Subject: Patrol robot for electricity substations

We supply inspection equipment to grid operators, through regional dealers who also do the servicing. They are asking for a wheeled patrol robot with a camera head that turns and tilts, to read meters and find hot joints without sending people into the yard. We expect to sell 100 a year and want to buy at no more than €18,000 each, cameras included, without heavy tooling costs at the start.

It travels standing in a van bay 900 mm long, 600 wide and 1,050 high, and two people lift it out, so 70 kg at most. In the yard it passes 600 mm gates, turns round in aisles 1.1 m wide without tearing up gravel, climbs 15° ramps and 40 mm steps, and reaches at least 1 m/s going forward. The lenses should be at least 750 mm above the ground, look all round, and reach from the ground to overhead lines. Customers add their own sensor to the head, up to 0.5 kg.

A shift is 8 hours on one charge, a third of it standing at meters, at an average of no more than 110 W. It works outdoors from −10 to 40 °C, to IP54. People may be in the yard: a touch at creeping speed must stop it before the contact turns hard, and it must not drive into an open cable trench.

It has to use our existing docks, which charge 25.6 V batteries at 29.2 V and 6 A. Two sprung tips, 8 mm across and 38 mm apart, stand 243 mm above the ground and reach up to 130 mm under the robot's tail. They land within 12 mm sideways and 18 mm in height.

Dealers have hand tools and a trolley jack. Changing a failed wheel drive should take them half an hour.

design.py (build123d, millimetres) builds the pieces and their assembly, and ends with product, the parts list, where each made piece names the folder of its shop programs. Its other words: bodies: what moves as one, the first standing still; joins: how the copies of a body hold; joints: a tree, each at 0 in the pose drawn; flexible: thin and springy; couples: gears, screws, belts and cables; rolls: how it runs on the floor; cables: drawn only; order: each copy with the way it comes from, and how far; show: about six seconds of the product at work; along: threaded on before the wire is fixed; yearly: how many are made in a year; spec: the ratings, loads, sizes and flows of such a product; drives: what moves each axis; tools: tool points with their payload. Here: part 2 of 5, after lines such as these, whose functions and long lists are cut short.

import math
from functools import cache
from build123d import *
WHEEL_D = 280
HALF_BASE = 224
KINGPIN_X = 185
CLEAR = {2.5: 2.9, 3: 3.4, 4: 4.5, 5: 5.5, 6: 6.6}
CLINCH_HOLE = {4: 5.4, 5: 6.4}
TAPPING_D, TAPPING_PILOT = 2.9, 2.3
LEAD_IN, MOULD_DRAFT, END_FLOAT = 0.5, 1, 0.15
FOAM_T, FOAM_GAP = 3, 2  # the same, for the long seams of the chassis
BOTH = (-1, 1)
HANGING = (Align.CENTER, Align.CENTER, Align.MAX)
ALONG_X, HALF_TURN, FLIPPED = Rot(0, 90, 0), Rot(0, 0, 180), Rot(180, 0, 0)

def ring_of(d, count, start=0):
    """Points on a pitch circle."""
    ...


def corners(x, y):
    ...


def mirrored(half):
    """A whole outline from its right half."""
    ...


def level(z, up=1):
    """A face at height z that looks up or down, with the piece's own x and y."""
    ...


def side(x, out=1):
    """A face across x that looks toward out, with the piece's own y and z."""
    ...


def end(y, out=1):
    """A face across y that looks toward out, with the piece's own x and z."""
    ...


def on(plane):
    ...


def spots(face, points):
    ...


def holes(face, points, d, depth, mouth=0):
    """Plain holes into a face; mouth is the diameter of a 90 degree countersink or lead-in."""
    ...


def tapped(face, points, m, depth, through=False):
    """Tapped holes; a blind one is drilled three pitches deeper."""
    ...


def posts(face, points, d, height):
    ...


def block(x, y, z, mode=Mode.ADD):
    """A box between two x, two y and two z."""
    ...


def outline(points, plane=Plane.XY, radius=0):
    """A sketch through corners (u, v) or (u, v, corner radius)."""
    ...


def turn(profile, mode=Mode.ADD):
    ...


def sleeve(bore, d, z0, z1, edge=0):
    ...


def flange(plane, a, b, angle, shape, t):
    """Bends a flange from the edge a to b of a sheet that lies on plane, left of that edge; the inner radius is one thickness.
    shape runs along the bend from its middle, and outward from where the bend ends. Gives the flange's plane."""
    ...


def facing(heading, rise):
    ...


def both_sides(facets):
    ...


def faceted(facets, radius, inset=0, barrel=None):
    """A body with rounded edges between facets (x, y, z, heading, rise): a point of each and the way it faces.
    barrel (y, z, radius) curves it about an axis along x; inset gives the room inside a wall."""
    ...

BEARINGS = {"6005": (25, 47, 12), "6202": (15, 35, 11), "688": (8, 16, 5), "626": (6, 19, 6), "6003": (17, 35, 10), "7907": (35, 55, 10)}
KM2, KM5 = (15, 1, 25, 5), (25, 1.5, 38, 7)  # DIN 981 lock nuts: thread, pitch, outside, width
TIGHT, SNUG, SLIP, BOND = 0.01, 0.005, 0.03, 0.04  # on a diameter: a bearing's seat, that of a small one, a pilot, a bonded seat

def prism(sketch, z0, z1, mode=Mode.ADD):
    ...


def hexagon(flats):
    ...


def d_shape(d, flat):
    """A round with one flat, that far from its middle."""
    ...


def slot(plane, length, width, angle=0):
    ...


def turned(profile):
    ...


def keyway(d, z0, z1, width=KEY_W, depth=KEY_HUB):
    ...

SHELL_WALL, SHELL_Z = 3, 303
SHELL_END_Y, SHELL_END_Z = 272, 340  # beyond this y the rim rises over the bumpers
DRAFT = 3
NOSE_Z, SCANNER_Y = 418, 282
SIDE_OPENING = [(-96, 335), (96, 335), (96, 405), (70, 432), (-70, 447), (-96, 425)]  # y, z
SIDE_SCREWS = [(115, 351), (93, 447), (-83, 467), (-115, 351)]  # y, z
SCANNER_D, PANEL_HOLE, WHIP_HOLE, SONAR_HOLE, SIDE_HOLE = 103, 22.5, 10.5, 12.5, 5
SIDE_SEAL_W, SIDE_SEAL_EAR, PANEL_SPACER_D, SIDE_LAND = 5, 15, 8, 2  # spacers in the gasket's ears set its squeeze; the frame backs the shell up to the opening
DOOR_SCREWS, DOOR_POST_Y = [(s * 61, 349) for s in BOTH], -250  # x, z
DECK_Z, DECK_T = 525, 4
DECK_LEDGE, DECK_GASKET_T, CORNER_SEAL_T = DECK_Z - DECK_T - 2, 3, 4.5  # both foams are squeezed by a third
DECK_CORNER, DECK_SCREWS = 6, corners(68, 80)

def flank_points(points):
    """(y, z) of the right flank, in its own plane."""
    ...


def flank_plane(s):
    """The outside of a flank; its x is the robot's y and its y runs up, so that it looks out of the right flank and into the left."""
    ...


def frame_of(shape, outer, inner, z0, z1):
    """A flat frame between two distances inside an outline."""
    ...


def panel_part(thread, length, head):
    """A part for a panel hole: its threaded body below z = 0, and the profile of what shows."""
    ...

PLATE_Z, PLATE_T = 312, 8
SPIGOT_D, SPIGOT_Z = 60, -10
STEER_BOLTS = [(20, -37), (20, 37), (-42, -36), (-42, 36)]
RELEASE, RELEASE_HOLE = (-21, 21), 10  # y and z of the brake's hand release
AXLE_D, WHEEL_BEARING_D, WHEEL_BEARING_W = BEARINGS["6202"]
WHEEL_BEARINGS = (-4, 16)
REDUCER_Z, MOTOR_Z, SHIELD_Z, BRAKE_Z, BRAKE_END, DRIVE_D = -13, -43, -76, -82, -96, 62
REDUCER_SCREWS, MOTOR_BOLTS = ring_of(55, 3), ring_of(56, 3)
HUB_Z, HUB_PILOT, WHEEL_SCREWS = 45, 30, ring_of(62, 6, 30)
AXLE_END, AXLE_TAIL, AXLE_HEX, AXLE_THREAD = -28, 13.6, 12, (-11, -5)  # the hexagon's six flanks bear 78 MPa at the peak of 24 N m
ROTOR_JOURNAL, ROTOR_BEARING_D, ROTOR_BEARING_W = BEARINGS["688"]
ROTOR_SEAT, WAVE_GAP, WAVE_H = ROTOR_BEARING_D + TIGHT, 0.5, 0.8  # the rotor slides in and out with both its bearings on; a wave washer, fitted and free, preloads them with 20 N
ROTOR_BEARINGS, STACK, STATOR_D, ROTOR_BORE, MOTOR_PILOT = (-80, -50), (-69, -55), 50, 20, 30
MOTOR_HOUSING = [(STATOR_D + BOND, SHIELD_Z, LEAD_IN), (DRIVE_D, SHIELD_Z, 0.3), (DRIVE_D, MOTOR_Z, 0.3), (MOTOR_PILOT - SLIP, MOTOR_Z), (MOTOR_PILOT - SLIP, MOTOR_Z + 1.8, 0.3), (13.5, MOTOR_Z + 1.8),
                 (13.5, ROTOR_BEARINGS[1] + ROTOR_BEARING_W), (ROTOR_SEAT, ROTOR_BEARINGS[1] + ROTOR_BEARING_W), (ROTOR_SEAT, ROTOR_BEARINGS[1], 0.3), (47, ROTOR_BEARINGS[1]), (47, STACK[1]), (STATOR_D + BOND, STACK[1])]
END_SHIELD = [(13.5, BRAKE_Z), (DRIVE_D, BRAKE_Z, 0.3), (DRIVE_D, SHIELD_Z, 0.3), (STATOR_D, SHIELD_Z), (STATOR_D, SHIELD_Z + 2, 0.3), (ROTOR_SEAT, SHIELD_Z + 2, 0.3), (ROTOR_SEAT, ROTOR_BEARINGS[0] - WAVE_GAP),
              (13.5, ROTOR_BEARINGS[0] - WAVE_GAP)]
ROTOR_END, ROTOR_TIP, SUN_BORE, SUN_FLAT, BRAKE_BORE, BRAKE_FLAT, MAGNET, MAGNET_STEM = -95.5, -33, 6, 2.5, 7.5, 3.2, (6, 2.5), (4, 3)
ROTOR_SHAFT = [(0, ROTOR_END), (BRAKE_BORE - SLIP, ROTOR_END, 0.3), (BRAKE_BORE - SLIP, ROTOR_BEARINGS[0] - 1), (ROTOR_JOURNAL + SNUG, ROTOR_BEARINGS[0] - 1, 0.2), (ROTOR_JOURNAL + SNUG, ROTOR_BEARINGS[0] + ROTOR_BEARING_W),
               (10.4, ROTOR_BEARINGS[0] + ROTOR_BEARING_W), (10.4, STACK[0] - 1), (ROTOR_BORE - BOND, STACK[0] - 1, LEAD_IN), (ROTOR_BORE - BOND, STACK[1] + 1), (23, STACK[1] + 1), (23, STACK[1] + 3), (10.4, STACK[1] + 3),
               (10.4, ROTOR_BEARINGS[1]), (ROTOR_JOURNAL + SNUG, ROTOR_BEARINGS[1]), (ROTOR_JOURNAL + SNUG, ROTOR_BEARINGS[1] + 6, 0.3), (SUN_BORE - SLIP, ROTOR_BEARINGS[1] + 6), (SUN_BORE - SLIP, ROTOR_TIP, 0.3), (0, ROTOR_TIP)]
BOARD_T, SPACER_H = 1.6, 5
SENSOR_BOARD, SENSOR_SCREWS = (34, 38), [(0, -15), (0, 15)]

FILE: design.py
def make_reducer():
    with BuildPart() as case:
        turn([(15, MOTOR_Z + 2), (MOTOR_PILOT, MOTOR_Z + 2), (MOTOR_PILOT, MOTOR_Z, 0.3), (DRIVE_D, MOTOR_Z, 0.5), (DRIVE_D, REDUCER_Z, 0.5), (WHEEL_BEARING_D - SLIP, REDUCER_Z), (WHEEL_BEARING_D - SLIP, WHEEL_BEARINGS[0], 0.3),
              (29, WHEEL_BEARINGS[0]), (29, REDUCER_Z - 2), (42, REDUCER_Z - 2), (42, -31), (15, -31)])
        holes(level(REDUCER_Z), REDUCER_SCREWS, 4, 8)
        holes(level(MOTOR_Z, -1), MOTOR_BOLTS, 3, 10)
    return case.part


def make_reducer_output():
    with BuildPart() as carrier:
        turn([(0, -30.8), (41.6, -30.8), (41.6, REDUCER_Z - 2.2), (28.6, REDUCER_Z - 2.2), (28.6, REDUCER_Z), (0, REDUCER_Z)])
        prism(hexagon(AXLE_HEX), AXLE_END - 1, REDUCER_Z, Mode.SUBTRACT)
    return carrier.part


def make_reducer_sun():
    with BuildPart() as sun:
        turn(sleeve(0, 14.6, MOTOR_Z + 2.2, -31.2))
        prism(d_shape(SUN_BORE, SUN_FLAT), MOTOR_Z, ROTOR_TIP + 0.5, Mode.SUBTRACT)
    return sun.part


def make_motor_housing():
    with BuildPart() as housing:
        turn(MOTOR_HOUSING)
        holes(level(MOTOR_Z), MOTOR_BOLTS, CLEAR[3], MOTOR_Z - SHIELD_Z)
        block((-DRIVE_D, -20), (-4, 4), (SHIELD_Z, STACK[0]), Mode.SUBTRACT)  # the leads' way out
    return housing.part


def make_end_shield():
    with BuildPart() as shield:
        turn(END_SHIELD)
        holes(level(SHIELD_Z), MOTOR_BOLTS, CLEAR[3], SHIELD_Z - BRAKE_Z)
    return shield.part


def make_wave_washer():
    """Drawn as the ring that its waves fill when it is free."""
    return turned(sleeve(12.5, ROTOR_BEARING_D - 0.3, 0, WAVE_H))


def make_stator():
    with BuildPart() as stator:
        turn([(32, STACK[0] - 4, 1), (45, STACK[0] - 4, 1.5), (45, STACK[0]), (STATOR_D, STACK[0]), (STATOR_D, STACK[1], 0.3), (45, STACK[1]), (45, STACK[1] + 4, 1.5), (32, STACK[1] + 4, 1),
              (32, STACK[1]), (30.6, STACK[1]), (30.6, STACK[0]), (32, STACK[0])])
    return stator.part


def make_rotor():
    return turned(sleeve(ROTOR_BORE, 29.8, STACK[0] - 1, STACK[1] + 1, 0.3))


def make_rotor_shaft():
    with BuildPart() as shaft:
        turn(ROTOR_SHAFT)
        block((SUN_FLAT - SLIP, 10), (-10, 10), (MOTOR_Z + 1, ROTOR_TIP), Mode.SUBTRACT)
        block((BRAKE_FLAT - SLIP, 10), (-10, 10), (ROTOR_END, BRAKE_Z), Mode.SUBTRACT)
        holes(level(ROTOR_END, -1), [(0, 0)], MAGNET_STEM[0] + 0.1, MAGNET_STEM[1] + 0.5)
    return shaft.part


def make_encoder_magnet():
    return turned([(0, -MAGNET[1]), (MAGNET[0], -MAGNET[1]), (MAGNET[0], 0), (MAGNET_STEM[0], 0), (*MAGNET_STEM, 0.3), (0, MAGNET_STEM[1])])


def make_brake():
    with BuildPart() as brake:
        turn([(12, BRAKE_END), (48, BRAKE_END, 1), (48, BRAKE_Z - 3), (DRIVE_D, BRAKE_Z - 3), (DRIVE_D, BRAKE_Z), (12, BRAKE_Z), (12, BRAKE_Z - 1), (38, BRAKE_Z - 1), (38, BRAKE_Z - 4), (12, BRAKE_Z - 4)])
        x, y = -RELEASE[1], RELEASE[0]  # the release: a cam that a quarter turn of a key latches open
        extrude(slot(Plane((0.85 * x, 0.85 * y, BRAKE_END), (x, y, 0), (0, 0, 1)), 16, 7), 6)
        posts(level(BRAKE_END, -1), [(x, y)], 6.5, 7)
        with Locations((x, y)):
            add(extrude(Pos(0, 0, BRAKE_END - 7) * hexagon(4), 4, mode=Mode.PRIVATE), mode=Mode.SUBTRACT)
        holes(level(BRAKE_Z), MOTOR_BOLTS, CLEAR[3], 3)
        holes(level(BRAKE_END, -1), SENSOR_SCREWS, 2.5, 7)
    return brake.part


def make_brake_disc():
    with BuildPart() as disc:
        turn([(0, BRAKE_Z - 10), (11.6, BRAKE_Z - 10), (11.6, BRAKE_Z - 3.8), (37.6, BRAKE_Z - 3.8), (37.6, BRAKE_Z - 1.2), (0, BRAKE_Z - 1.2)])
        prism(d_shape(BRAKE_BORE, BRAKE_FLAT), BRAKE_END, BRAKE_Z, Mode.SUBTRACT)
    return disc.part


def bare_board(size, screws, d):
    with BuildPart() as board:
        extrude(outline(mirrored([(size[0] / 2, -size[1] / 2), (size[0] / 2, size[1] / 2)]), radius=3), BOARD_T)
        holes(level(BOARD_T), screws, d, BOARD_T)
    return board.part


def make_encoder_board():
    return bare_board(SENSOR_BOARD, SENSOR_SCREWS, 2.7)


def make_board_spacer(m):
    return turned(sleeve(m + 0.2, 2 * m, 0, SPACER_H))


# ---------------------------------------------------------------- wheel; along z, as the drive
TYRE_IN, TYRE_W, TYRE_SHOULDER = 2, 50, 9
TYRE_OUT, TYRE_MIDDLE = TYRE_IN + TYRE_W, TYRE_IN + TYRE_W / 2
TREAD_COUNT, TREAD_W, TREAD_DEPTH = 54, 4.5, 3
RIM_D, RIM_SEAT, RIM_LIP_IN, RIM_LIP_Z = 232, 226, 211, 46
HUB_D, HUB_FACE, HUB_CAP, WHEEL_SCREW_Z = 78, 58, 50, 53
SPOKE_PAIRS, SPOKE_W, SPOKE_GAP = 6, 10, 10
WHEEL_PARTING, CAST_DRAFT = 47, 3
WHEEL_FRONT = [(RIM_D, WHEEL_PARTING), (RIM_D - 1, TYRE_OUT), (RIM_LIP_IN + 3, TYRE_OUT), (RIM_LIP_IN, TYRE_OUT - 2.5), (HUB_D, HUB_FACE), (HUB_CAP + 4, HUB_FACE), (HUB_CAP, HUB_FACE + 2), (0, HUB_FACE + 3)]
WHEEL_BACK = [(HUB_D, HUB_Z), (HUB_D + 8, HUB_Z - 1), (RIM_LIP_IN, 38), (RIM_SEAT - 10, 35), (RIM_SEAT - 8, TYRE_IN + 1)]
WHEEL = [(0, HUB_Z + 5), (HUB_PILOT, HUB_Z + 5), (HUB_PILOT, HUB_Z, LEAD_IN), *WHEEL_BACK, (RIM_SEAT, TYRE_IN + 1, 1), (RIM_SEAT, RIM_LIP_Z), (RIM_D, RIM_LIP_Z), *WHEEL_FRONT]


def spoke_windows():
    """The openings between the spokes, on the parting: a slot in each pair, and a sector between two pairs."""
    with BuildSketch(Plane.XY.offset(WHEEL_PARTING)) as windows:
        Circle(RIM_LIP_IN / 2 - 1)
        Circle(HUB_D / 2 + 1, mode=Mode.SUBTRACT)
        with PolarLocations(0, SPOKE_PAIRS):
            with Locations(*((RIM_D / 4, s * (SPOKE_GAP + SPOKE_W) / 2) for s in BOTH)):
                Rectangle(RIM_D / 2, SPOKE_W, mode=Mode.SUBTRACT)
        fillet(windows.vertices(), 3)
    return windows.sketch.faces()


def cast_wheel(profile):
    with BuildPart() as wheel:
        turn(profile)
        for window in spoke_windows():
            for way in BOTH:
                extrude(window, 13, dir=(0, 0, way), taper=-CAST_DRAFT, mode=Mode.SUBTRACT)
    return wheel.part


def make_wheel():
    with BuildPart() as wheel:
        add(cast_wheel(WHEEL))
        holes(level(HUB_FACE + 1), WHEEL_SCREWS, 9.5, HUB_FACE + 1 - WHEEL_SCREW_Z)
        holes(level(WHEEL_SCREW_Z), WHEEL_SCREWS, CLEAR[5], WHEEL_SCREW_Z - HUB_Z)
    return wheel.part


def make_tyre():
    section = [(RIM_SEAT / 2, TYRE_IN + 1), (RIM_D / 2, TYRE_IN + 1), (RIM_D / 2 + 2, TYRE_IN), (WHEEL_D / 2, TYRE_IN, TYRE_SHOULDER), (WHEEL_D / 2, TYRE_OUT, TYRE_SHOULDER),
               (RIM_D / 2 + 0.8, TYRE_OUT), (RIM_D / 2 + 0.8, RIM_LIP_Z), (RIM_SEAT / 2, RIM_LIP_Z)]
    with BuildPart() as tyre:
        revolve(outline(section, Plane.XZ), Axis.Z)
        for way in BOTH:
            with Locations((0, 0, TYRE_MIDDLE + way * (TYRE_W / 2 + 1))), PolarLocations(WHEEL_D / 2, TREAD_COUNT, (2 + way) * 90 / TREAD_COUNT):
                Box(2 * TREAD_DEPTH, TREAD_W, TYRE_W, mode=Mode.SUBTRACT)
    return tyre.part


# ---------------------------------------------------------------- chassis; origin at the top of the base plate
BASE_PLAN = mirrored([(x, s * y, 6) for s in BOTH for x, y in [(219.5, 272), (228, 244), (228, 179), (195, 140)][::-s]])
KINGPINS = corners(KINGPIN_X, HALF_BASE)
SHEET_T, FRAME_T, SKIRT_TAPE = 2, 3, 4
BATTERY_HALF, BATTERY_Z, BATTERY_KEY = (165, 54), (-118, 50), 24  # one corner is cut off, so that it goes in one way round
BATTERY_PLAN = [(-BATTERY_HALF[0], -BATTERY_HALF[1]), (BATTERY_HALF[0], -BATTERY_HALF[1]), (BATTERY_HALF[0], BATTERY_HALF[1] - BATTERY_KEY), (BATTERY_HALF[0] - BATTERY_KEY, BATTERY_HALF[1]), (-BATTERY_HALF[0], BATTERY_HALF[1])]
BATTERY_PLUGS, BATTERY_EDGE, BAY_PLAY, BAY_LEAD_IN = {"power": -114, "data": -140}, 3, 1, 3
TRAY_FLARE, TRAY_LIP = 15, 16
AIR_SLOTS, AIR_SLOT = corners(92, 104), (44, 16)
RAIL_X, RAIL_W, RAIL_H, RAIL_HALF = 175.5, 15, 25, 128  # the two rails bridge the bay: 32 MPa when both rear wheels push at their peak against a kerb
RAIL_SCREWS = [(RAIL_X, s * y) for s in BOTH for y in (68, 118)]
STRAP_W, STRAP_SCREWS, PAD_T, PAD_GAP = 40, [(0, -69), (0, 69)], 12, 8
BELLY_Z, BELLY_HALF, BELLY_SLOPE, BELLY_LIP = -122, (180, 59), 58, 16
BELLY_SCREWS = [(x, s * 141) for s in BOTH for x in (-150, 0, 150)]
BELLY_SIDE = BELLY_HALF[0] + 2 * SHEET_T  # it passes between the tyres
BELLY_SEAL, BELLY_SEAL_W = (BELLY_SIDE - SHEET_T / 2, 134), 6  # the middle of the gasket, which lies in a groove of the base plate
DRAINS, DRAIN_HOLE = [*corners(171, 45), (0, 0)], 8  # in each corner of the floor, and within the battery's tray
FAN_Z, FAN_T, FAN_SIZE, FAN_PITCH = -54, 10, 80, 71.5
VENT_SLOT, VENT_PITCH, VENT_COUNT = (70, 7), 9.5, 6  # the bars between the slots keep fingers from the fan
FAN_SCREWS = [(y, FAN_Z + z) for y, z in corners(FAN_PITCH / 2, FAN_PITCH / 2)]
FILTER_HALF, FILTER_Z, FILTER_T = 31, (-95, -16), 4
FAN_SOCKETS, FAN_THREAD = [(s * 92, -69) for s in BOTH], 12
HOOD_HALF, HOOD_Z, HOOD_DEPTH = 42, (-102, -13), 14
BUMPER_Z, BUMPER_LEAN, BUMPER_T = 26, 22, 3
BUMPER_PLAN, SKIRT_DEPTHS = [(226, 278), (226, 351), (181, 369)], (25, 61, 51)  # where its bends begin, and how far the skirt reaches there; the safety edge stands in front of it
BUMPER_SCREWS = [(x, 258) for x in (-80, 0, 80)]
RIB_X, RIB_HEEL, RIB_Z = 92, 222, -44  # behind the skirt's slots, through which they are plug-welded
RIB_SCREWS = [(RIB_X + 16, y) for y in (232, 260)]
EDGE_DEPTH, EDGE_T, EDGE_H, EDGE_LEAD = 24, 6, 19, (150, 9.5)  # the safety edge's cushion, the nose along its top, and the hole behind it for its lead
EDGE_SCREWS, EDGE_WELL, EDGE_BACK = [(s * 83, 10) for s in BOTH], (18, 9), 3  # on the skirt; the wells reach down to the plate in the cushion's back
PIT_X, PIT_Y, PIT_RAKE, PIT_DROP, PIT_THREAD = 195, 334, 45, 42, 18  # a sensor over each tyre's track meets the ground 380 ahead of it, and a stop takes 195, or 325 down a ramp of 15 degrees
BUMPER_LEADS, BUMPER_LEAD_HOLE = [(x, 290) for x in (-PIT_X, PIT_X, 18 - PIT_X)], 7  # of both pit sensors and the edge, under the shell
CHARGE_Y, CHARGE_SECTION = (-287, -226), [(44, -124), (72, -75), (72, -PLATE_T)]
CHARGE_SCREWS, CHARGE_REAR_SCREWS, CHARGE_LEADS = [(s * 28, -237) for s in BOTH], [(s * 40, -261) for s in BOTH], [(0, -234)]
CONTACT, CONTACT_T = (35, 46), 10
CONTACTS = [(s * 19, -69) for s in BOTH]
CONTACT_SCREW, TERMINAL, LUG_T, LUG_L = -15, -1, 0.8, 9  # from a contact's middle: the screw that holds it, and the one that clamps the lug straight on it
PEDESTAL_HALF, PEDESTAL_Z = (80, 100), DECK_Z - DECK_T - PLATE_Z
PEDESTAL_SCREWS, CABLE_HOLE = corners(60, 116), 30
WEB_SCREWS, WEB_TAB, WEB_ARCH, WEB_WINDOW = [(s * 71, z) for s in BOTH for z in (24, 120, 188)], (18, 15), (60, 80), (22, 146, 184)
WEB_X, RELAY_Z = PEDESTAL_HALF[0] + SHEET_T, 126  # the webs' inner faces; the safety relay is on the left one
SIDE_FRAME = [(128, 420), (102, 456), (-92, 476), (-128, 440)]  # y, z
STAND_HALF, SCANNER_Z, SCANNER_H = 45, 102, 76
STAND_SCREWS, SCANNER_SCREWS = [(s * 58, y) for s in BOTH for y in (214, 238)], [(x, SCANNER_Y + y) for x, y in ring_of(60, 3, 90)]
SERVICE_SCREWS = [(s * 58, -237) for s in BOTH]
BREAKER, BREAKER_THREAD = (-34, 44), 12  # x, z
PORTS = {"Charging socket": ((-5, 46), 16), "Service port": ((29, 46), 22)}  # on the service panel: x and z, thread
LEAD_HOLE = 12
SUPPLY_BOARD, SUPPLY_BOARD_Y, SUPPLY_SCREWS = (130, 84), -178, corners(60, 37)
# Bought units with two fixing ears: length, width, height, sockets in a row, rows
UNITS = {"Servo drive": (84, 62, 30, 6, 1), "Converter": (70, 42, 24, 3, 1), "Inertial unit": (30, 30, 16, 1, 1), "Safety relay": (100, 90, 22.5, 4, 1), "Loudspeaker": (48, 48, 22, 1, 1),
         "Computer": (128, 110, 48, 6, 2), "Router": (110, 70, 28, 7, 1), "Contactor": (40, 40, 42, 2, 2), "Fuse block": (50, 54, 32, 2, 2), "Video server": (90, 50, 20, 5, 1)}
SOCKET_DEPTH, SIDE_SOCKETS = 8, {"Servo drive": corners(28, 21), "Video server": [(0, 17)]}  # a drive has four more, for the stop circuit and its inputs, and the server one for a customer's sensor
ON_PLATE = {"Servo drive": [(x, y, 90) for x, y in corners(132, 118)], "Converter": [(14, 178, 0)], "Inertial unit": [(-70, 178, 0)], "Loudspeaker": [(0, 224, 0)]}  # x, y, turn
ON_PEDESTAL = {"Computer": (0, 88, 1), "Router": (0, 150, -1), "Contactor": (44, 62, -1), "Fuse block": (-38, 62, -1)}  # x, z, front or rear leg
EAR, EAR_T = 6, 3


def ears(name, x=0, y=0, turn=0):
    reach = UNITS[name][0] / 2 + EAR
    return [(x + s * reach * round(math.cos(math.radians(turn))), y + s * reach * round(math.sin(math.radians(turn)))) for s in BOTH]


def corner_points(points):
    """Points of a steering module, at all four corners."""
    return [(x + u * math.copysign(1, x), y + v * math.copysign(1, x)) for x, y in KINGPINS for u, v in points]


def base_plate_taps():
    """The base plate's tapped holes, by thread."""
    return {3: [(x, SUPPLY_BOARD_Y + y) for x, y in SUPPLY_SCREWS],
            4: [*BELLY_SCREWS, *SERVICE_SCREWS, *STAND_SCREWS, *(p for name, places in ON_PLATE.items() for at in places for p in ears(name, *at))],
            5: [*STRAP_SCREWS, *PEDESTAL_SCREWS, *((x, s * y) for s in BOTH for x, y in BUMPER_SCREWS), *(p for at in RIB_SCREWS for p in corners(*at))],
            6: [*corner_points(STEER_BOLTS), *((s * x, y) for s in BOTH for x, y in RAIL_SCREWS)]}


def battery_outline(grow=0, z=0):
    return Pos(0, 0, z) * offset(outline(BATTERY_PLAN, radius=5), grow, mode=Mode.PRIVATE)


def belly_seal(width, height):
    """A frame along the belly's rim, from the floor of its groove downward."""
    top = FOAM_GAP - PLATE_T
    return frame_of(outline(rectangle(*BELLY_SEAL), radius=5), -width / 2, width / 2, top - height, top)


def plate_blank():
    """What the laser cuts."""
    extrude(outline(BASE_PLAN), -PLATE_T)
    extrude(battery_outline(BAY_PLAY), -PLATE_T, mode=Mode.SUBTRACT)
    for x, y in AIR_SLOTS:
        extrude(slot(Plane((x, y, 0)), *AIR_SLOT, 90), -PLATE_T, mode=Mode.SUBTRACT)
    holes(level(0), KINGPINS, SPIGOT_D, PLATE_T, SPIGOT_D + 2 * LEAD_IN)
    holes(level(0), CHARGE_LEADS, LEAD_HOLE, PLATE_T)
    holes(level(0), FAN_SOCKETS, FAN_THREAD + 0.5, PLATE_T)
    holes(level(0), [(x, ON_PLATE["Loudspeaker"][0][1] + y) for x, y in ring_of(26, 4, 45)], 10, PLATE_T)


def make_base_plate():
    with BuildPart() as plate:
        plate_blank()
        extrude(battery_outline(BAY_PLAY + BAY_LEAD_IN, -PLATE_T), BAY_LEAD_IN, taper=45, mode=Mode.SUBTRACT)
        add(belly_seal(BELLY_SEAL_W + 0.5, FOAM_GAP), mode=Mode.SUBTRACT)
        for m, points in base_plate_taps().items():
            tapped(level(0), points, m, PLATE_T, through=True)
        holes(level(0), CHARGE_SCREWS + CHARGE_REAR_SCREWS, CLEAR[3], PLATE_T)
    return plate.part


def make_belly_gasket():
    return belly_seal(BELLY_SEAL_W, FOAM_T)


def make_side_rail():
    with BuildPart() as rail:
        block((-RAIL_W / 2, RAIL_W / 2), (-RAIL_HALF, RAIL_HALF), (0, RAIL_H))
        holes(level(RAIL_H), [(0, y) for _, y in RAIL_SCREWS], CLEAR[6], RAIL_H)
    return rail.part


def rectangle(half_x, half_y):
    return mirrored([(half_x, -half_y), (half_x, half_y)])


def square_flange(half, length):
    return [(half, length), (-half, length)]


def make_belly():
    """Its four corner seams and their reliefs are welded shut; the beads aren't drawn."""
    (x, y), t, slope = BELLY_HALF, SHEET_T, math.radians(BELLY_SLOPE)
    floor = Plane.XY.offset(BELLY_Z)
    length = (-PLATE_T - t - BELLY_Z - 3 * t * (1 - math.cos(slope))) / math.sin(slope)
    height, wide = -PLATE_T - BELLY_Z - 2 * t - 0.2, x + t - 0.5
    flare = lambda v: y + 2 * t * math.sin(slope) + (v + 2 * t * math.cos(slope)) / math.tan(slope)
    with BuildPart() as belly:
        extrude(outline([(i * a, j * b) for i, j, way in ((1, -1, 1), (1, 1, -1), (-1, 1, 1), (-1, -1, -1)) for a, b in [(x - 3, y), (x - 3, y - 3), (x, y - 3)][::way]], floor), t)
        for s in BOTH:
            ramp = flange(floor, (s * (x - 3), s * y), (-s * (x - 3), s * y), BELLY_SLOPE, [(x - 3, 3), (wide, 3), (wide, length), (-wide, length), (-wide, 3), (3 - x, 3)], t)
            flange(ramp, (wide, length), (-wide, length), -BELLY_SLOPE, square_flange(wide, BELLY_LIP), t)
            flange(floor, (s * x, -s * (y - 3)), (s * x, s * (y - 3)), 90, [(y - 3, 3), (flare(3), 3), (flare(height), height), (-flare(height), height), (-flare(3), 3), (3 - y, 3)], t)
            with BuildSketch(Plane((s * BELLY_SIDE, 0, FAN_Z), (0, 0, 1), (s, 0, 0))):
                with GridLocations(0, VENT_PITCH, 1, VENT_COUNT):
                    SlotOverall(*VENT_SLOT)
            extrude(amount=-t, mode=Mode.SUBTRACT)
            holes(side(s * BELLY_SIDE, s), FAN_SCREWS, CLEAR[3], t)
        holes(level(-PLATE_T), BELLY_SCREWS, CLEAR[4], t)
        holes(level(BELLY_Z + t), DRAINS, DRAIN_HOLE, t)
    return belly.part


def make_drain_valve():
    """Its barb stands 0.8 over the belly's floor, and the battery 2; its lips let water out and keep spray out. They are drawn open."""
    d, t = DRAIN_HOLE, SHEET_T
    return turned([(5.5, -t - 0.8), (d + 1.4, -t - 0.8, 0.6), (d + 1.4, -t), (d + 0.2, -t), (d + 0.2, 0), (d + 4, 0), (d + 4, 1.2, 0.5), (7, 1.2), (4, 4), (2.5, 4), (5.5, 1)])


def make_battery_tray():
    """Its flared lips lead the battery to its place under the bay; the fifth keys it."""
    t, floor = SHEET_T, Plane.XY.offset(BATTERY_Z[0] - SHEET_T)
    (x, y), key = (half - 1.5 for half in BATTERY_HALF), BATTERY_KEY - 1
    plan = [Vector(p) for p in ((-x, -y), (x, -y), (x, y - key), (x - key, y), (-x, y))]
    with BuildPart() as tray:
        extrude(outline([(p.X, p.Y) for p in plan], floor), t)
        for a, b in zip(plan, [*plan[1:], plan[0]]):
            flange(floor, tuple(a + (b - a) * 0.2)[:2], tuple(b - (b - a) * 0.2)[:2], 90 - TRAY_FLARE, square_flange(0.3 * (b - a).length, TRAY_LIP), t)
        extrude(outline(rectangle(x - 36, y - 24), floor, 10), t, mode=Mode.SUBTRACT)
    return tray.part


def make_air_baffle():
    """Beside the battery, in the middle of the belly: it sends the fans' air up through the shell."""
    slope, low, high = math.radians(BELLY_SLOPE), BELLY_Z + 26, -PLATE_T - SHEET_T
    ramp = lambda z: (BELLY_HALF[1] + (SHEET_T + (z - BELLY_Z - 2 * SHEET_T) * math.cos(slope)) / math.sin(slope), z)
    with BuildPart() as baffle:
        extrude(outline([(BATTERY_HALF[1] + 1, low), ramp(low), ramp(high), (ramp(high)[0], -PLATE_T), (BATTERY_HALF[1] + 1, -PLATE_T)], Plane.YZ), PAD_T / 2, both=True)
    return baffle.part


def make_vent_hood():
    """Open underneath, where the filter mat is pulled out over two nubs."""
    (low, high), back = HOOD_Z, BELLY_SIDE + HOOD_DEPTH - 2
    with BuildPart() as hood:
        extrude(outline(mirrored([(HOOD_HALF, low), (HOOD_HALF, high)]), Plane.YZ.offset(BELLY_SIDE), 3), HOOD_DEPTH)
        block((BELLY_SIDE, back), (2 - HOOD_HALF, HOOD_HALF - 2), (low, FILTER_Z[1]), Mode.SUBTRACT)
        posts(side(BELLY_SIDE), FAN_SCREWS, 8, HOOD_DEPTH - 1)
        for s in BOTH:
            block((BELLY_SIDE, back), (s * FILTER_HALF, s * (FILTER_HALF + 2)), (low, high - 1))
            block((BELLY_SIDE + FILTER_T, back), (s * (FILTER_HALF - 3), s * FILTER_HALF), (low + 4, high - 1))
            block((BELLY_SIDE, BELLY_SIDE + FILTER_T / 2), (s * (FILTER_HALF - 4), s * FILTER_HALF), (FILTER_Z[0] - 2, FILTER_Z[0]))
        holes(side(BELLY_SIDE, -1), FAN_SCREWS, TAPPING_PILOT, HOOD_DEPTH - 3)
    return hood.part


def make_fan():
    inner = BELLY_SIDE - SHEET_T
    face = Plane((inner - FAN_T, 0, FAN_Z), (0, 1, 0), (1, 0, 0))
    with BuildPart() as fan:
        extrude(outline(rectangle(FAN_SIZE / 2, FAN_SIZE / 2), face, 4), FAN_T)
        holes(side(inner), [(0, FAN_Z)], FAN_SIZE - 3, FAN_T)
        posts(on(face), [(0, 0)], 32, FAN_T - 1)
        with Locations(face.offset(FAN_T / 2)), PolarLocations(27, 7):
            Box(24, 11, 1, rotation=(35, 0, 0))
        holes(side(inner), FAN_SCREWS, CLEAR[3], FAN_T)
    return fan.part


def make_fan_filter():
    with BuildPart() as mat:
        block((BELLY_SIDE, BELLY_SIDE + FILTER_T), (-FILTER_HALF, FILTER_HALF), FILTER_Z)
    return mat.part


def make_skirt_seal():
    """Foam tape on a quarter of the base plate's edge, against the shell's skirt."""
    with BuildPart() as tape:
        extrude(offset(outline(BASE_PLAN), SKIRT_TAPE, mode=Mode.PRIVATE), PLATE_T / 2, both=True)
        extrude(outline(BASE_PLAN), PLATE_T / 2, both=True, mode=Mode.SUBTRACT)
        block((0, 300), (0, SHELL_END_Y - 3), (-PLATE_T, PLATE_T), Mode.INTERSECT)
    return tape.part


def make_corner_seal():
    """Foam on the end of a bumper's riser, between skirt seal and rim gasket."""
    with BuildPart() as seal:
        extrude(outline([(208, 0), (224.5, 0), (223, BUMPER_Z + FOAM_T), (208, BUMPER_Z + FOAM_T)], Plane.XZ.offset(-SHELL_END_Y)), CORNER_SEAL_T)
    return seal.part


def skirt_face(out=0):
    """The outside of a bumper's middle skirt; its y runs down from the end of the bend."""
    return Plane((0, BUMPER_PLAN[2][1], BUMPER_Z - 2 * BUMPER_T), (1, 0, 0), facing(90, -BUMPER_LEAN)).offset(2 * BUMPER_T + out)


def bumper_form(hand):
    """hand: 1 has the edge's lead on the left, -1 on the right."""
    t, lean = BUMPER_T, math.radians(BUMPER_LEAN)
    top = Plane.XY.offset(BUMPER_Z - t)
    plan = [Vector(p) for p in mirrored(BUMPER_PLAN)]
    turns = [0, *(math.radians((b - a).get_angle(c - b)) for a, b, c in zip(plan, plan[1:], plan[2:])), 0]
    depths, foot, wide = [*SKIRT_DEPTHS, *SKIRT_DEPTHS[::-1]], 100, 217
    with BuildPart() as bumper:
        extrude(outline(mirrored(BUMPER_PLAN), top), t)
        for k, (a, b) in enumerate(zip(plan, plan[1:])):
            way, half = (b - a).normalized() * 0.5, (b - a).length / 2 - 0.5
            mitre = lambda turn, v: half - max(v * math.sin(lean) - t * math.cos(lean), 0) * math.tan(turn / 2)
            flange(top, tuple(a + way)[:2], tuple(b - way)[:2], -90 - BUMPER_LEAN, [(s * mitre(turns[n], depths[n]), depths[n]) for s, n in ((1, k), (-1, k + 1))], t)
        for s in BOTH:
            extrude(slot(Plane(on(skirt_face())(s * RIB_X, 19)), 18, 3.5, 90), -t, mode=Mode.SUBTRACT)
        holes(on(skirt_face()), [(-hand * EDGE_LEAD[0], EDGE_LEAD[1])], 4, t)
        holes(on(skirt_face()), EDGE_SCREWS, CLINCH_HOLE[4], t)
        rise = BUMPER_Z - 4 * t
        wings = mirrored([(wide, rise + 4 * t), (foot + 3, rise + 4 * t), (foot + 3, rise - 2), (foot, rise - 2), (foot, rise)])  # they close the shell's end, and butt on the base plate's edge
        riser = flange(top, (-wide, BUMPER_PLAN[0][1]), (wide, BUMPER_PLAN[0][1]), -90, wings, t)
        flange(riser, (foot, rise), (-foot, rise), 90, square_flange(foot, 18), t)
        holes(level(t), BUMPER_SCREWS, CLEAR[5], t)
        holes(level(BUMPER_Z), [(hand * x, y) for x, y in BUMPER_LEADS], BUMPER_LEAD_HOLE, t)
    return bumper.part


def make_front_bumper():
    with BuildPart() as bumper:
        add(bumper_form(1))
    return bumper.part


def make_rear_bumper():
    """Drawn like the front one, and fitted turned round."""
    with BuildPart() as bumper:
        add(bumper_form(-1))
        holes(level(BUMPER_T), [(x, -y) for x, y in CHARGE_REAR_SCREWS], CLEAR[3], BUMPER_T)
    return bumper.part


def make_right_bumper_rib():
    """Welded to riser, top and skirt; its heel is screwed under the base plate."""
    t, lean, plane = BUMPER_T, math.radians(BUMPER_LEAN), Plane.YZ.offset(RIB_X - BUMPER_T / 2)
    riser, nose, top = BUMPER_PLAN[0][1] - t, BUMPER_PLAN[2][1], BUMPER_Z - t
    skirt = lambda z: (nose + (t + (z - top + t) * math.sin(lean)) / math.cos(lean), z)
    bend, heel = -PLATE_T - 2 * t, (RIB_HEEL, riser - t - 3)
    with BuildPart() as rib:
        extrude(outline([(heel[0], bend), (heel[0], bend - 16, 4), (riser - t, RIB_Z, 20), (*skirt(-24), 3), skirt(top - 2 * t), (nose - t, top), (riser + 2 * t, top), (riser, top - 2 * t),
                         (riser, -PLATE_T - 1), (heel[1] + 3, -PLATE_T - 1), (heel[1] + 3, bend - 2), (heel[1], bend - 2), (heel[1], bend)], plane), t)
        flange(plane, (heel[1], bend), (heel[0], bend), 90, square_flange((heel[1] - heel[0]) / 2, 20), t)
        holes(level(-PLATE_T), RIB_SCREWS, CLEAR[5], t)
    return rib.part


def make_left_bumper_rib():
    with BuildPart() as rib:
        add(mirror(make_right_bumper_rib(), Plane.YZ, mode=Mode.PRIVATE))
    return rib.part


def pit_seat():
    """The front of a sensor bracket, at its hole."""
    t = SHEET_T
    return Pos(0, PIT_Y, BUMPER_Z - BUMPER_T - 2 * t) * Rot(PIT_RAKE, 0, 0) * Pos(0, -PIT_DROP, t) * FLIPPED


def make_sensor_bracket():
    t, half = SHEET_T, 15
    top = Plane.XY.offset(BUMPER_Z - BUMPER_T - t)
    with BuildPart() as bracket:
        extrude(outline(mirrored([(half, PIT_Y), (half, PIT_Y + 16)]), top), t)
        flange(top, (-half, PIT_Y), (half, PIT_Y), -PIT_RAKE, [(s * half, PIT_DROP + 14, 6) for s in BOTH[::-1]], t)
        with Locations(pit_seat()):
            Cylinder(PIT_THREAD / 2 + 0.25, t, align=HANGING, mode=Mode.SUBTRACT)
    return bracket.part


def make_pit_sensor():
    return panel_part(PIT_THREAD, 18, [(23, 0), (23, 3, 0.5), (PIT_THREAD, 3), (PIT_THREAD, 20, 0.5), (13, 20), (13, 19), (0, 19)])


def make_safety_edge():
    """A pressure-sensitive foam cushion over the bumper's front and corners. It trips within 4, and gives 20."""
    (_, back), (x, corner), (nose_x, nose) = BUMPER_PLAN
    radius, middle = 2 * BUMPER_T, BUMPER_Z - 2 * BUMPER_T
    skirts = [((0, nose), 90), ((x, corner), math.degrees(math.atan2(x - nose_x, nose - corner))), ((x, corner), 0)]
    facets = both_sides([(*(Vector(*at, middle) + facing(heading, -BUMPER_LEAN) * radius), heading, -BUMPER_LEAN) for at, heading in skirts] + [(0, 0, BUMPER_Z, 0, 90), (0, back, 0, -90, 0), (0, 0, -50, 0, -90)])
    tip, foot = (skirt_face().from_local_coords((0, v)) for v in SKIRT_DEPTHS[1:])
    with BuildPart() as edge:
        with Locations((0, EDGE_DEPTH)):
            add(faceted(facets, radius, -EDGE_T))
            block((1 - x, x - 1), (corner - 10, 500), (BUMPER_Z - 1 - EDGE_H, BUMPER_Z - 1), Mode.INTERSECT)
            add(faceted(facets, radius))
        add(faceted(facets, radius), mode=Mode.SUBTRACT)
        extrude(outline(mirrored([(x, -60), (x, tip.Z), (x + tip.Y - nose, tip.Z), (nose_x, foot.Z)]), Plane.XZ), -500, mode=Mode.SUBTRACT)
        for u, v in EDGE_SCREWS:
            extrude(slot(Plane(on(skirt_face(EDGE_BACK))(u, v - (EDGE_WELL[0] - EDGE_WELL[1]) / 2)), *EDGE_WELL, 90), EDGE_DEPTH + EDGE_T, mode=Mode.SUBTRACT)
        holes(on(skirt_face(EDGE_BACK)), EDGE_SCREWS, CLEAR[4], EDGE_BACK + 1)
    return edge.part


def make_bumper_grommet():
    d, t = BUMPER_LEAD_HOLE, BUMPER_T
    return turned([(3.4, -t - 1), (d + 0.3, -t - 1, 0.5), (d + 0.3, 0), (d + 3, 0), (d + 3, 1.5, 0.6), (3.4, 1.5)])

def make_charge_box():
    back, front = CHARGE_Y
    section = mirrored(CHARGE_SECTION)
    with BuildPart() as box:
        extrude(outline([(*p, 10 if p[1] < -PLATE_T else 0) for p in section], Plane.XZ.offset(-front)), front - back)
        fillet([e for e in box.faces().sort_by(Axis.Y)[0].edges() if e.center().Z < -PLATE_T - 1], 5)
        extrude(outline(mirrored([(42.8, -122), (70, -74.5), (70, -PLATE_T - 2)]), Plane.XZ.offset(-front + 2), 8), front - back - 5, mode=Mode.SUBTRACT)
        block((-40, 40), (back + 1, back + CONTACT_T + 2), (CONTACTS[0][1] - 26, CONTACTS[0][1] + 26))
        block((-18, 18), (-262, front - 2), (-PLATE_T - 4, -PLATE_T), Mode.SUBTRACT)
        posts(level(-PLATE_T, -1), CHARGE_SCREWS, 10, 14)
        for x, y in CHARGE_REAR_SCREWS:  # ribs that take the dock's push to the screws
            block((x - 5, x + 5), (back + 2, y + 5), (-PLATE_T - 14, -PLATE_T))
        holes(level(-PLATE_T), CHARGE_SCREWS + CHARGE_REAR_SCREWS, TAPPING_PILOT, 12)
        for x, z in CONTACTS:
            extrude(outline([(x + u, z + v) for u, v in rectangle(CONTACT[0] / 2 + 0.3, CONTACT[1] / 2 + 0.3)], Plane.XZ.offset(-back), 2), 1 - CONTACT_T, mode=Mode.SUBTRACT)
            extrude(slot(Plane((x, back, z + TERMINAL + LUG_L / 2), (0, 0, 1), (0, 1, 0)), LUG_L + 12, 12), CONTACT_T + 3, mode=Mode.SUBTRACT)
            extrude(slot(Plane((x, front, z + (CONTACT_SCREW + TERMINAL) / 2), (0, 0, 1), (0, 1, 0)), TERMINAL - CONTACT_SCREW + 9, 9), -4, mode=Mode.SUBTRACT)  # for the key, and to drain
        holes(end(back, -1), [(x, z + CONTACT_SCREW) for x, z in CONTACTS], CLEAR[4], CONTACT_T + 3)
    return box.part


def make_contact():
    with BuildPart() as contact:
        extrude(outline(rectangle(CONTACT[0] / 2, CONTACT[1] / 2), radius=2), CONTACT_T)
        tapped(level(0, -1), [(0, CONTACT_SCREW), (0, TERMINAL)], 4, 6.1)
    return contact.part


def make_contact_lug():
    """A ring terminal with its barrel bent up."""
    with BuildPart() as lug:
        extrude(slot(Plane((0, -LUG_L / 2, 0)), LUG_L + 8, 8, 90), LUG_T)
        holes(level(LUG_T), [(0, 0)], 4.3, LUG_T)
        posts(level(LUG_T), [(0, -LUG_L)], 5, 8)
        holes(level(LUG_T + 8), [(0, -LUG_L)], 3.2, 7)
    return lug.part


def hat(top, half_x, half_y, t, foot):
    """A sheet bent to a hat along y, standing on z = 0."""
    plane, leg = Plane.XY.offset(top - t), top - 4 * t
    extrude(outline(rectangle(half_x, half_y - 2 * t), plane), t)
    for s in BOTH:
        wall = flange(plane, (s * half_x, s * (half_y - 2 * t)), (-s * half_x, s * (half_y - 2 * t)), -90, square_flange(half_x, leg), t)
        flange(wall, (half_x, leg), (-half_x, leg), 90, square_flange(half_x, foot), t)


def make_battery_strap():
    with BuildPart() as strap:
        hat(BATTERY_Z[1] + PAD_GAP + SHEET_T, STRAP_W / 2, BATTERY_HALF[1] + 2.5 * SHEET_T, SHEET_T, 17)
        holes(level(SHEET_T), STRAP_SCREWS, CLEAR[5], SHEET_T)
    return strap.part


def make_battery_pad():
    with BuildPart() as pad:
        prism(outline(rectangle(STRAP_W / 2, BATTERY_HALF[1] - 2), radius=3), 0, PAD_T)
    return pad.part


def make_battery():
    top = BATTERY_Z[1]
    with BuildPart() as battery:
        prism(battery_outline(), *BATTERY_Z)
        chamfer(battery.edges().filter_by(Plane.XY), BATTERY_EDGE)
        for x, half in zip(BATTERY_PLUGS.values(), (14, 6)):  # keyed sockets
            block((x - half, x + half), (-10, 10), (top, top + 12))
    return battery.part


def pedestal_nuts(*ends):
    """Front (1) and rear (-1) pedestal are the same piece, with the holes of both."""
    return [(s * u, v) for name, (x, z, s) in ON_PEDESTAL.items() for u, v in ears(name, x, z) if s in ends]


def make_pedestal():
    (half, y), t = PEDESTAL_HALF, FRAME_T
    web, low, high = Plane.XZ.offset(-y), 2 * t, PEDESTAL_Z - 2 * t
    with BuildPart() as pedestal:
        extrude(outline(mirrored([(half, low), (half, high)]), web), t)
        flange(web, (-half, low), (half, low), -90, square_flange(half, 22), t)
        flange(web, (half, high), (-half, high), 90, mirrored([(half, 24), (20, 24), (12, 14)]), t)
        holes(level(t), PEDESTAL_SCREWS, CLEAR[5], t)
        holes(level(PEDESTAL_Z), DECK_SCREWS, CLINCH_HOLE[5], t)
        holes(end(y), pedestal_nuts(*BOTH) + WEB_SCREWS, CLINCH_HOLE[4], t)
    return pedestal.part


def make_pedestal_web():
    """Closes a side of the pedestal, over the battery; drawn as the right one."""
    t, y, (tab, reach), (arch, crown) = SHEET_T, PEDESTAL_HALF[1], WEB_TAB, WEB_ARCH
    plane, low, high = Plane.YZ.offset(WEB_X), 4 * FRAME_T, PEDESTAL_Z - 3 * FRAME_T
    with BuildPart() as web:
        extrude(outline(mirrored([(arch, crown, 14), (arch, low), (y - t, low), (y - t, high)]), plane), t)
        for x, z in WEB_SCREWS:
            s = math.copysign(1, x)
            flange(plane, (s * (y - t), z - s * tab / 2), (s * (y - t), z + s * tab / 2), -90, square_flange(tab / 2, reach), t)
        extrude(outline(mirrored([(WEB_WINDOW[0], z) for z in WEB_WINDOW[1:]]), plane, 10), t, mode=Mode.SUBTRACT)
        for s in BOTH:
            holes(end(s * (y + t), s), [(x, z) for x, z in WEB_SCREWS if x > 0], CLEAR[4], t)
        holes(side(WEB_X + t), ears("Safety relay", 0, RELAY_Z), CLINCH_HOLE[4], t)
    return web.part


def frame_plane(s):
    """The left face of a side frame's upright."""
    return Plane(Pos(0, 0, -PLATE_Z) * flank_plane(s).location).offset(-s * SHELL_WALL - SHEET_T * (s > 0))


def make_right_side_frame():
    t, lean, plane = SHEET_T, math.radians(DRAFT), frame_plane(1)
    low = (2 * t - plane.from_local_coords((0, 0, -t)).Z) / math.cos(lean)
    half = SIDE_FRAME[0][0]
    with BuildPart() as frame:
        extrude(outline([(-half, low), (half, low), *((*p, 6) for p in flank_points(SIDE_FRAME))], plane), t)
        flange(plane, (-half, low), (half, low), -90 - DRAFT, square_flange(half, 24), t)
        extrude(offset(outline(flank_points(SIDE_OPENING), plane, 10), -SIDE_LAND, mode=Mode.PRIVATE), t, dir=plane.z_dir, mode=Mode.SUBTRACT)
        holes(on(plane.offset(t)), flank_points(SIDE_SCREWS), CLINCH_HOLE[4], t)
        holes(level(t), RAIL_SCREWS, CLEAR[6], t)
    return frame.part


def make_left_side_frame():
    with BuildPart() as frame:
        add(mirror(make_right_side_frame(), Plane.YZ, mode=Mode.PRIVATE))
    return frame.part


def make_scanner_stand():
    t = SHEET_T
    plane, half, leg = Plane.XY.offset(SCANNER_Z - t), STAND_HALF - 2 * t, SCANNER_Z - 4 * t
    near, far, heel, toe = SCANNER_Y - 34, SCANNER_Y + 38, 206, 246
    middle = (near + far) / 2
    with BuildPart() as stand:
        extrude(outline(mirrored([(half, near), (half, far)]), plane), t)
        for s in BOTH:
            shape = [(s * (middle - y), v) for y, v in [(near, 8), (heel, 40), (heel, leg), (toe, leg), (toe, leg - 24), (far, 22)][::s]]
            wall = flange(plane, *[(s * half, near), (s * half, far)][::s], -90, shape, t)
            flange(wall, *[(s * (middle - heel), leg), (s * (middle - toe), leg)][::s], 90, square_flange((toe - heel) / 2, 19), t)
        holes(level(t), STAND_SCREWS, CLEAR[4], t)
        holes(level(SCANNER_Z), SCANNER_SCREWS, CLEAR[4], t)
        holes(level(SCANNER_Z), [(0, SCANNER_Y)], 18, t)
    return stand.part


def make_scanner():
    with BuildPart() as scanner:
        turn([(0, -8), (14, -8), (14, 0), (SCANNER_D, 0, 1), (SCANNER_D, 20), (80, 20), (80, SCANNER_H - 15), (SCANNER_D, SCANNER_H - 15), (SCANNER_D, SCANNER_H, 2.5), (0, SCANNER_H)])
        holes(level(0, -1), [(x, y - SCANNER_Y) for x, y in SCANNER_SCREWS], 4, 8)
    return scanner.part


def make_scanner_collar():
    return turned(sleeve(SCANNER_D, SCANNER_D + 4.4, -SHELL_WALL - 0.5, -0.5))


def make_scanner_window():
    return turned(sleeve(80, SCANNER_D - 1, 20, SCANNER_H - 15))


def make_service_panel():
    t, half = SHEET_T, 72
    face = Plane.XZ.offset(-DOOR_POST_Y - t)
    with BuildPart() as panel:
        extrude(outline(mirrored([(half, 2 * t), (half, 66, 6)]), face), t)
        flange(face, (-half, 2 * t), (half, 2 * t), -90, square_flange(half, 22), t)
        holes(end(DOOR_POST_Y, -1), [(x, z - PLATE_Z) for x, z in DOOR_SCREWS], CLINCH_HOLE[4], t)
        for spot, thread in ((BREAKER, BREAKER_THREAD), *PORTS.values()):
            holes(end(DOOR_POST_Y, -1), [spot], thread + 0.5, t)
        holes(level(t), SERVICE_SCREWS, CLEAR[4], t)
        holes(level(t), CHARGE_LEADS, LEAD_HOLE, t)
        holes(level(t), CHARGE_SCREWS, CLEAR[3], t)
    return panel.part


def make_breaker():
    with BuildPart() as breaker:
        add(panel_part(BREAKER_THREAD, 12, [(14, 0), (14, 1), (0, 1)]))
        block((-9, 9), (-16, 16), (0, 36))
        posts(level(-12, -1), [(0, 0)], 7, 5)
    return breaker.part


def make_grommet():
    return turned([(LEAD_HOLE - 3.5, -PLATE_T - SHEET_T), (LEAD_HOLE + 0.2, -PLATE_T - SHEET_T, 0.5), (LEAD_HOLE + 0.2, 0), (LEAD_HOLE + 4, 0), (LEAD_HOLE + 4, 2, 0.8), (LEAD_HOLE - 3.5, 2, 0.8)])


def make_socket(thread):
    with BuildPart() as socket:
        add(panel_part(thread, 16, [(thread + 4, 0), (thread + 4, 2, 0.5), (thread, 2), (thread, 7, 0.5), (0, 7)]))
        holes(level(7), [(0, 0)], thread - 4, 8)
    return socket.part


def sockets_of(name):
    length, width, _, count, rows = UNITS[name]
    return [(length * ((i + 0.5) / count - 0.5), width * ((j + 0.5) / rows - 0.5)) for j in range(rows) for i in range(count)] + SIDE_SOCKETS.get(name, [])


def make_unit(name):
    """A bought unit in its case, with two ears and keyed sockets on top."""
    length, width, height, count, _ = UNITS[name]
    with BuildPart() as unit:
        extrude(outline(rectangle(length / 2, width / 2), radius=3), height)
        extrude(slot(Plane.XY, length + 2 * EAR + 10, 12), EAR_T)
        holes(level(EAR_T), ears(name), CLEAR[4], EAR_T)
        with Locations(*spots(level(height), sockets_of(name))):
            Box(min(length / count - 3, 14), 12, SOCKET_DEPTH, align=HANGING, mode=Mode.SUBTRACT)
    return unit.part


def make_supply_board():
    return bare_board(SUPPLY_BOARD, SUPPLY_SCREWS, 3.2)


# ---------------------------------------------------------------- worm drive of pan and tilt; origin in the middle of the wheel, the worm along x at +y
WORM_MODULE, WHEEL_TEETH, WORM_D, WORM_BACKLASH = 1, 50, 16, 0.05
WORM_Y = (WORM_MODULE * WHEEL_TEETH + WORM_D) / 2
WORM_LEAD, WORM_HALF, WHEEL_FACE = math.pi * WORM_MODULE, 13, 10
WORM_TIP, WORM_ROOT, WORM_WHEEL_D = WORM_D + 2 * WORM_MODULE, WORM_D - 2.5 * WORM_MODULE, WORM_MODULE * (WHEEL_TEETH + 3)
WORM_GROOVE = WORM_LEAD / 2 + WORM_BACKLASH - 2.5 * WORM_MODULE * math.tan(math.radians(20))  # at its root
WORM_JOURNAL, WORM_BEARING_D, WORM_BEARING_W = BEARINGS["626"]
BRACKET_X, BRACKET_Y, BRACKET_Z, BRACKET_FOOT = 30, (20.5, 49), 14, 17  # the foot keeps the large pulley's flange 2 off the housing
WORM_BEARINGS, WORM_SEAT = (-27, BRACKET_X - WORM_BEARING_W), WORM_BEARING_D + TIGHT  # their outer rings slide in the bracket
ADJUSTER_THREAD, ADJUSTER_L, ADJUSTER_NOSE, ADJUSTER_PINS = (20, 1), 6, 1.5, ring_of(11, 2)  # it takes up the bearings' end play, against the motor plate
BRACKET_END = WORM_BEARINGS[0] - ADJUSTER_L
ADJUSTER = [(0, -ADJUSTER_L), (ADJUSTER_THREAD[0], -ADJUSTER_L, 0.6), (ADJUSTER_THREAD[0], -ADJUSTER_NOSE, 0.6), (18.4, -ADJUSTER_NOSE), (18.4, 0), (15, 0), (15, -ADJUSTER_NOSE), (0, -ADJUSTER_NOSE)]
WORM = [(0, WORM_BEARINGS[0]), (WORM_JOURNAL + SNUG, WORM_BEARINGS[0], 0.3), (WORM_JOURNAL + SNUG, WORM_BEARINGS[0] + WORM_BEARING_W), (10, WORM_BEARINGS[0] + WORM_BEARING_W), (10, -WORM_HALF), (WORM_TIP, -WORM_HALF, 2),
        (WORM_TIP, WORM_HALF, 2), (10, WORM_HALF), (10, WORM_BEARINGS[1]), (WORM_JOURNAL + SNUG, WORM_BEARINGS[1]), (WORM_JOURNAL + SNUG, BRACKET_X + 1), (WORM_JOURNAL - SLIP, BRACKET_X + 1), (WORM_JOURNAL - SLIP, 50, 0.3), (0, 50)]
HUB_END, HUB_TOP, SEAT_D, NUT_THREAD, KEY_Z = -20, 7, 25, (8.5, 15), -5
RING_Z, RING_BORE, RING_HUB, RING_TOP, RING_SCREW_Z = (NUT_THREAD[1], 21), 22, 29.6, 26, 23.5
WORM_WHEEL = [(SEAT_D + SLIP, HUB_END, LEAD_IN), (39, HUB_END, 0.3), (39, -WHEEL_FACE / 2), (WORM_WHEEL_D, -WHEEL_FACE / 2, 0.4), (WORM_WHEEL_D, WHEEL_FACE / 2, 0.4), (39, WHEEL_FACE / 2), (39, HUB_TOP), (SEAT_D + SLIP, HUB_TOP, LEAD_IN)]
BRACKET_SCREWS, PLATE_SCREWS, READER_SCREWS = [(s * 22, 44) for s in BOTH], [(44.5, 9.5), (24.5, -10.3)], [(s * 8, 24.5) for s in BOTH]
# Two dowels of the housing stand in slots of the bracket's foot and take the worm's thrust. A set screw bears on each: they set the mesh, 0.4 either way, before the bracket is screwed down
BRACKET_DOWELS, DOWEL_D, DOWEL_L, DOWEL_OUT, DOWEL_SLOT, MESH_HOLE = [(s * 11, 41) for s in BOTH], 4, 16, 5, 4.03, 4.8
MESH_SCREWS, MESH_SCREW_L = [(x, 3 - BRACKET_FOOT) for x, _ in BRACKET_DOWELS], 6  # x, z
GUARD_WALL, GUARD_H = 2, 19
BELT_PITCH, BELT_W, BELT_X, WORM_PULLEY, MOTOR_PULLEY, BELT_SPAN = 2, 6, 36.5, 40, 20, 48.6  # a belt of 158
PULLEY_FLANGE = {WORM_PULLEY: 30, MOTOR_PULLEY: 16.2}
STEPPER, STEPPER_L, STEPPER_PILOT, STEPPER_SHAFT = 42, 40, 22, 5  # NEMA 17
STEPPER_SCREWS = [(WORM_Y + y, BELT_SPAN + z) for y, z in corners(15.5, 15.5)]
MOTOR_PLATE_T, BELT_TAKE_UP = 3, 2  # the stepper slides in slots to tighten the belt


def wheel_seat(z):
    """The part of a shaft that takes the worm wheel, its nut and the encoder ring, with the wheel's middle at z."""
    return [(d, z + h, *edge) for d, h, *edge in [(SEAT_D, NUT_THREAD[0] - 3, 0.3), (22.5, NUT_THREAD[0] - 3), (22.5, NUT_THREAD[0]), (KM5[0], NUT_THREAD[0]), (KM5[0], NUT_THREAD[1], 1), (RING_BORE - SLIP, NUT_THREAD[1])]]


def make_worm():
    flank = (WORM_TIP + 1 - WORM_ROOT) / 2 * math.tan(math.radians(20))
    groove = outline([(WORM_ROOT / 2, -WORM_GROOVE / 2), (WORM_TIP / 2 + 0.5, -WORM_GROOVE / 2 - flank), (WORM_TIP / 2 + 0.5, WORM_GROOVE / 2 + flank), (WORM_ROOT / 2, WORM_GROOVE / 2)], Plane.XZ)
    one_turn = Solid.sweep(groove.face(), Edge.make_helix(WORM_LEAD, WORM_LEAD, WORM_D / 2), is_frenet=True)
    with BuildPart() as worm:
        turn(WORM)
        for k in range(-5, 5):
            add(Pos(0, 0, k * WORM_LEAD) * one_turn, mode=Mode.SUBTRACT)
    return worm.part


def tooth_gap(z):
    """The room that the worm sweeps between two teeth of its wheel, at z from their middle."""
    pitch_r, slope, rise = WORM_Y - WORM_D / 2, math.tan(math.radians(20)), WORM_LEAD / (2 * math.pi)
    tip, root = math.sqrt((WORM_D / 2 + 1.25 * WORM_MODULE) ** 2 - z ** 2), WORM_D / 2 - 1.4 * WORM_MODULE
    at = lambda r, a: Vector(r * math.cos(a), r * math.sin(a), z)

    def touch(s, depth):
        """Radius and angle at which the wheel meets the worm's flank s, that far from the worm's axis."""
        r = math.hypot(depth, z)
        flank = s * (WORM_LEAD / 4 + WORM_BACKLASH / 2 - (r - WORM_D / 2) * slope) + rise * math.atan2(z, depth)
        along = (depth - WORM_D / 2) / (s * slope * depth / r + rise * z / r ** 2)
        return math.hypot(along, WORM_Y - depth), math.atan2(along, WORM_Y - depth) + (flank - along) / pitch_r

    left, right = ([touch(s, depth) for depth in (tip, (tip + root) / 2, root)] for s in BOTH)
    floor = at(WORM_Y - tip - 0.1, (left[0][1] + right[0][1]) / 2)
    left, right = ([at(*p) for p in flank] for flank in (left, right))
    return Face(Wire([Edge.make_three_point_arc(*left[::-1]), Edge.make_three_point_arc(left[0], floor, right[0]), Edge.make_three_point_arc(*right), Edge.make_line(right[2], left[2])]))


def make_worm_wheel():
    """Throated: its teeth wrap the worm, and touch it along a line."""
    with BuildPart() as gap:
        loft([tooth_gap(k * (WHEEL_FACE + 0.6) / 4) for k in range(-2, 3)])
    with BuildPart() as wheel:
        turn(WORM_WHEEL)
        Torus(WORM_Y, WORM_D / 2 - WORM_MODULE, mode=Mode.SUBTRACT)
        with PolarLocations(0, WHEEL_TEETH, 180 / WHEEL_TEETH):
            add(gap.part, mode=Mode.SUBTRACT)
        keyway(SEAT_D, HUB_END, HUB_TOP)
    return wheel.part


def make_worm_bracket():
    with BuildPart() as bracket:
        block((BRACKET_END, BRACKET_X), BRACKET_Y, (-BRACKET_FOOT, BRACKET_Z))
        holes(side(BRACKET_X), [(WORM_Y, 0)], WORM_SEAT, BRACKET_X - BRACKET_END, WORM_BEARING_D + 2 * LEAD_IN)
        holes(side(BRACKET_END, -1), [(WORM_Y, 0)], ADJUSTER_THREAD[0], ADJUSTER_L)
        extrude(outline(rectangle(18, 6.5), Plane.XZ.offset(-BRACKET_Y[0]), 3.5), -9, mode=Mode.SUBTRACT)
        tapped(level(-BRACKET_FOOT, -1), BRACKET_SCREWS, 4, 8.5)
        for x, y in BRACKET_DOWELS:
            extrude(slot(Plane((x, y + DOWEL_D / 2 + 1 - WORM_Y / 2, -BRACKET_FOOT)), WORM_Y, DOWEL_SLOT, 90), DOWEL_OUT + 0.5, mode=Mode.SUBTRACT)
        tapped(end(BRACKET_Y[1]), MESH_SCREWS, 3, MESH_SCREW_L, through=True)
        tapped(side(BRACKET_X), PLATE_SCREWS, 3, 7)
        tapped(level(BRACKET_Z), READER_SCREWS, 2.5, 4.5)
    return bracket.part


def make_worm_adjuster():
    """Its nose bears on the far bearing's outer ring; a pin spanner turns it."""
    with BuildPart() as adjuster:
        turn(ADJUSTER)
        holes(level(-ADJUSTER_L, -1), ADJUSTER_PINS, 3, ADJUSTER_L - ADJUSTER_NOSE)
    return adjuster.part


def make_motor_plate():
    face = Plane.YZ.offset(BRACKET_X)
    low, high = BRACKET_Y
    with BuildPart() as plate:
        extrude(outline([(low - 1, -BRACKET_Z), (high, -BRACKET_Z), (high, BRACKET_Z), (WORM_Y + STEPPER / 2, BELT_SPAN - STEPPER / 2), (WORM_Y + STEPPER / 2, BELT_SPAN + STEPPER / 2),
                         (WORM_Y - STEPPER / 2, BELT_SPAN + STEPPER / 2), (WORM_Y - STEPPER / 2, BELT_SPAN - STEPPER / 2), (low - 1, BRACKET_Z + 5)], face, 2), MOTOR_PLATE_T)
        out = side(BRACKET_X + MOTOR_PLATE_T)
        holes(out, [(WORM_Y, 0)], 14, MOTOR_PLATE_T)
        holes(out, PLATE_SCREWS, CLEAR[3], MOTOR_PLATE_T)
        for points, d in (([(WORM_Y, BELT_SPAN)], STEPPER_PILOT + 0.5), (STEPPER_SCREWS, CLEAR[3])):
            with BuildSketch(face), Locations(*points):
                SlotCenterToCenter(BELT_TAKE_UP, d, rotation=90)
            extrude(amount=MOTOR_PLATE_T, mode=Mode.SUBTRACT)
    return plate.part


def make_belt_guard():
    """Stands between the pan motor's pulley and the head's cable."""
    face, half = Plane((BRACKET_X + MOTOR_PLATE_T, WORM_Y, BELT_SPAN), (0, 1, 0), (1, 0, 0)), STEPPER / 2
    with BuildPart() as guard:
        extrude(outline(rectangle(half, half), face, 5.5), GUARD_H)
        extrude(outline(rectangle(half - GUARD_WALL, half - GUARD_WALL), face.offset(GUARD_WALL), 3.5), GUARD_H, mode=Mode.SUBTRACT)
        extrude(outline([(-11.5, half - GUARD_WALL), (11.5, half - GUARD_WALL), (11.5, half + 1), (half + 1, half + 1), (half + 1, -half - 1), (-11.5, -half - 1)], face), GUARD_H, mode=Mode.SUBTRACT)
        holes(side(face.origin.X + GUARD_WALL), STEPPER_SCREWS[::2], CLEAR[3], GUARD_WALL)
    return guard.part
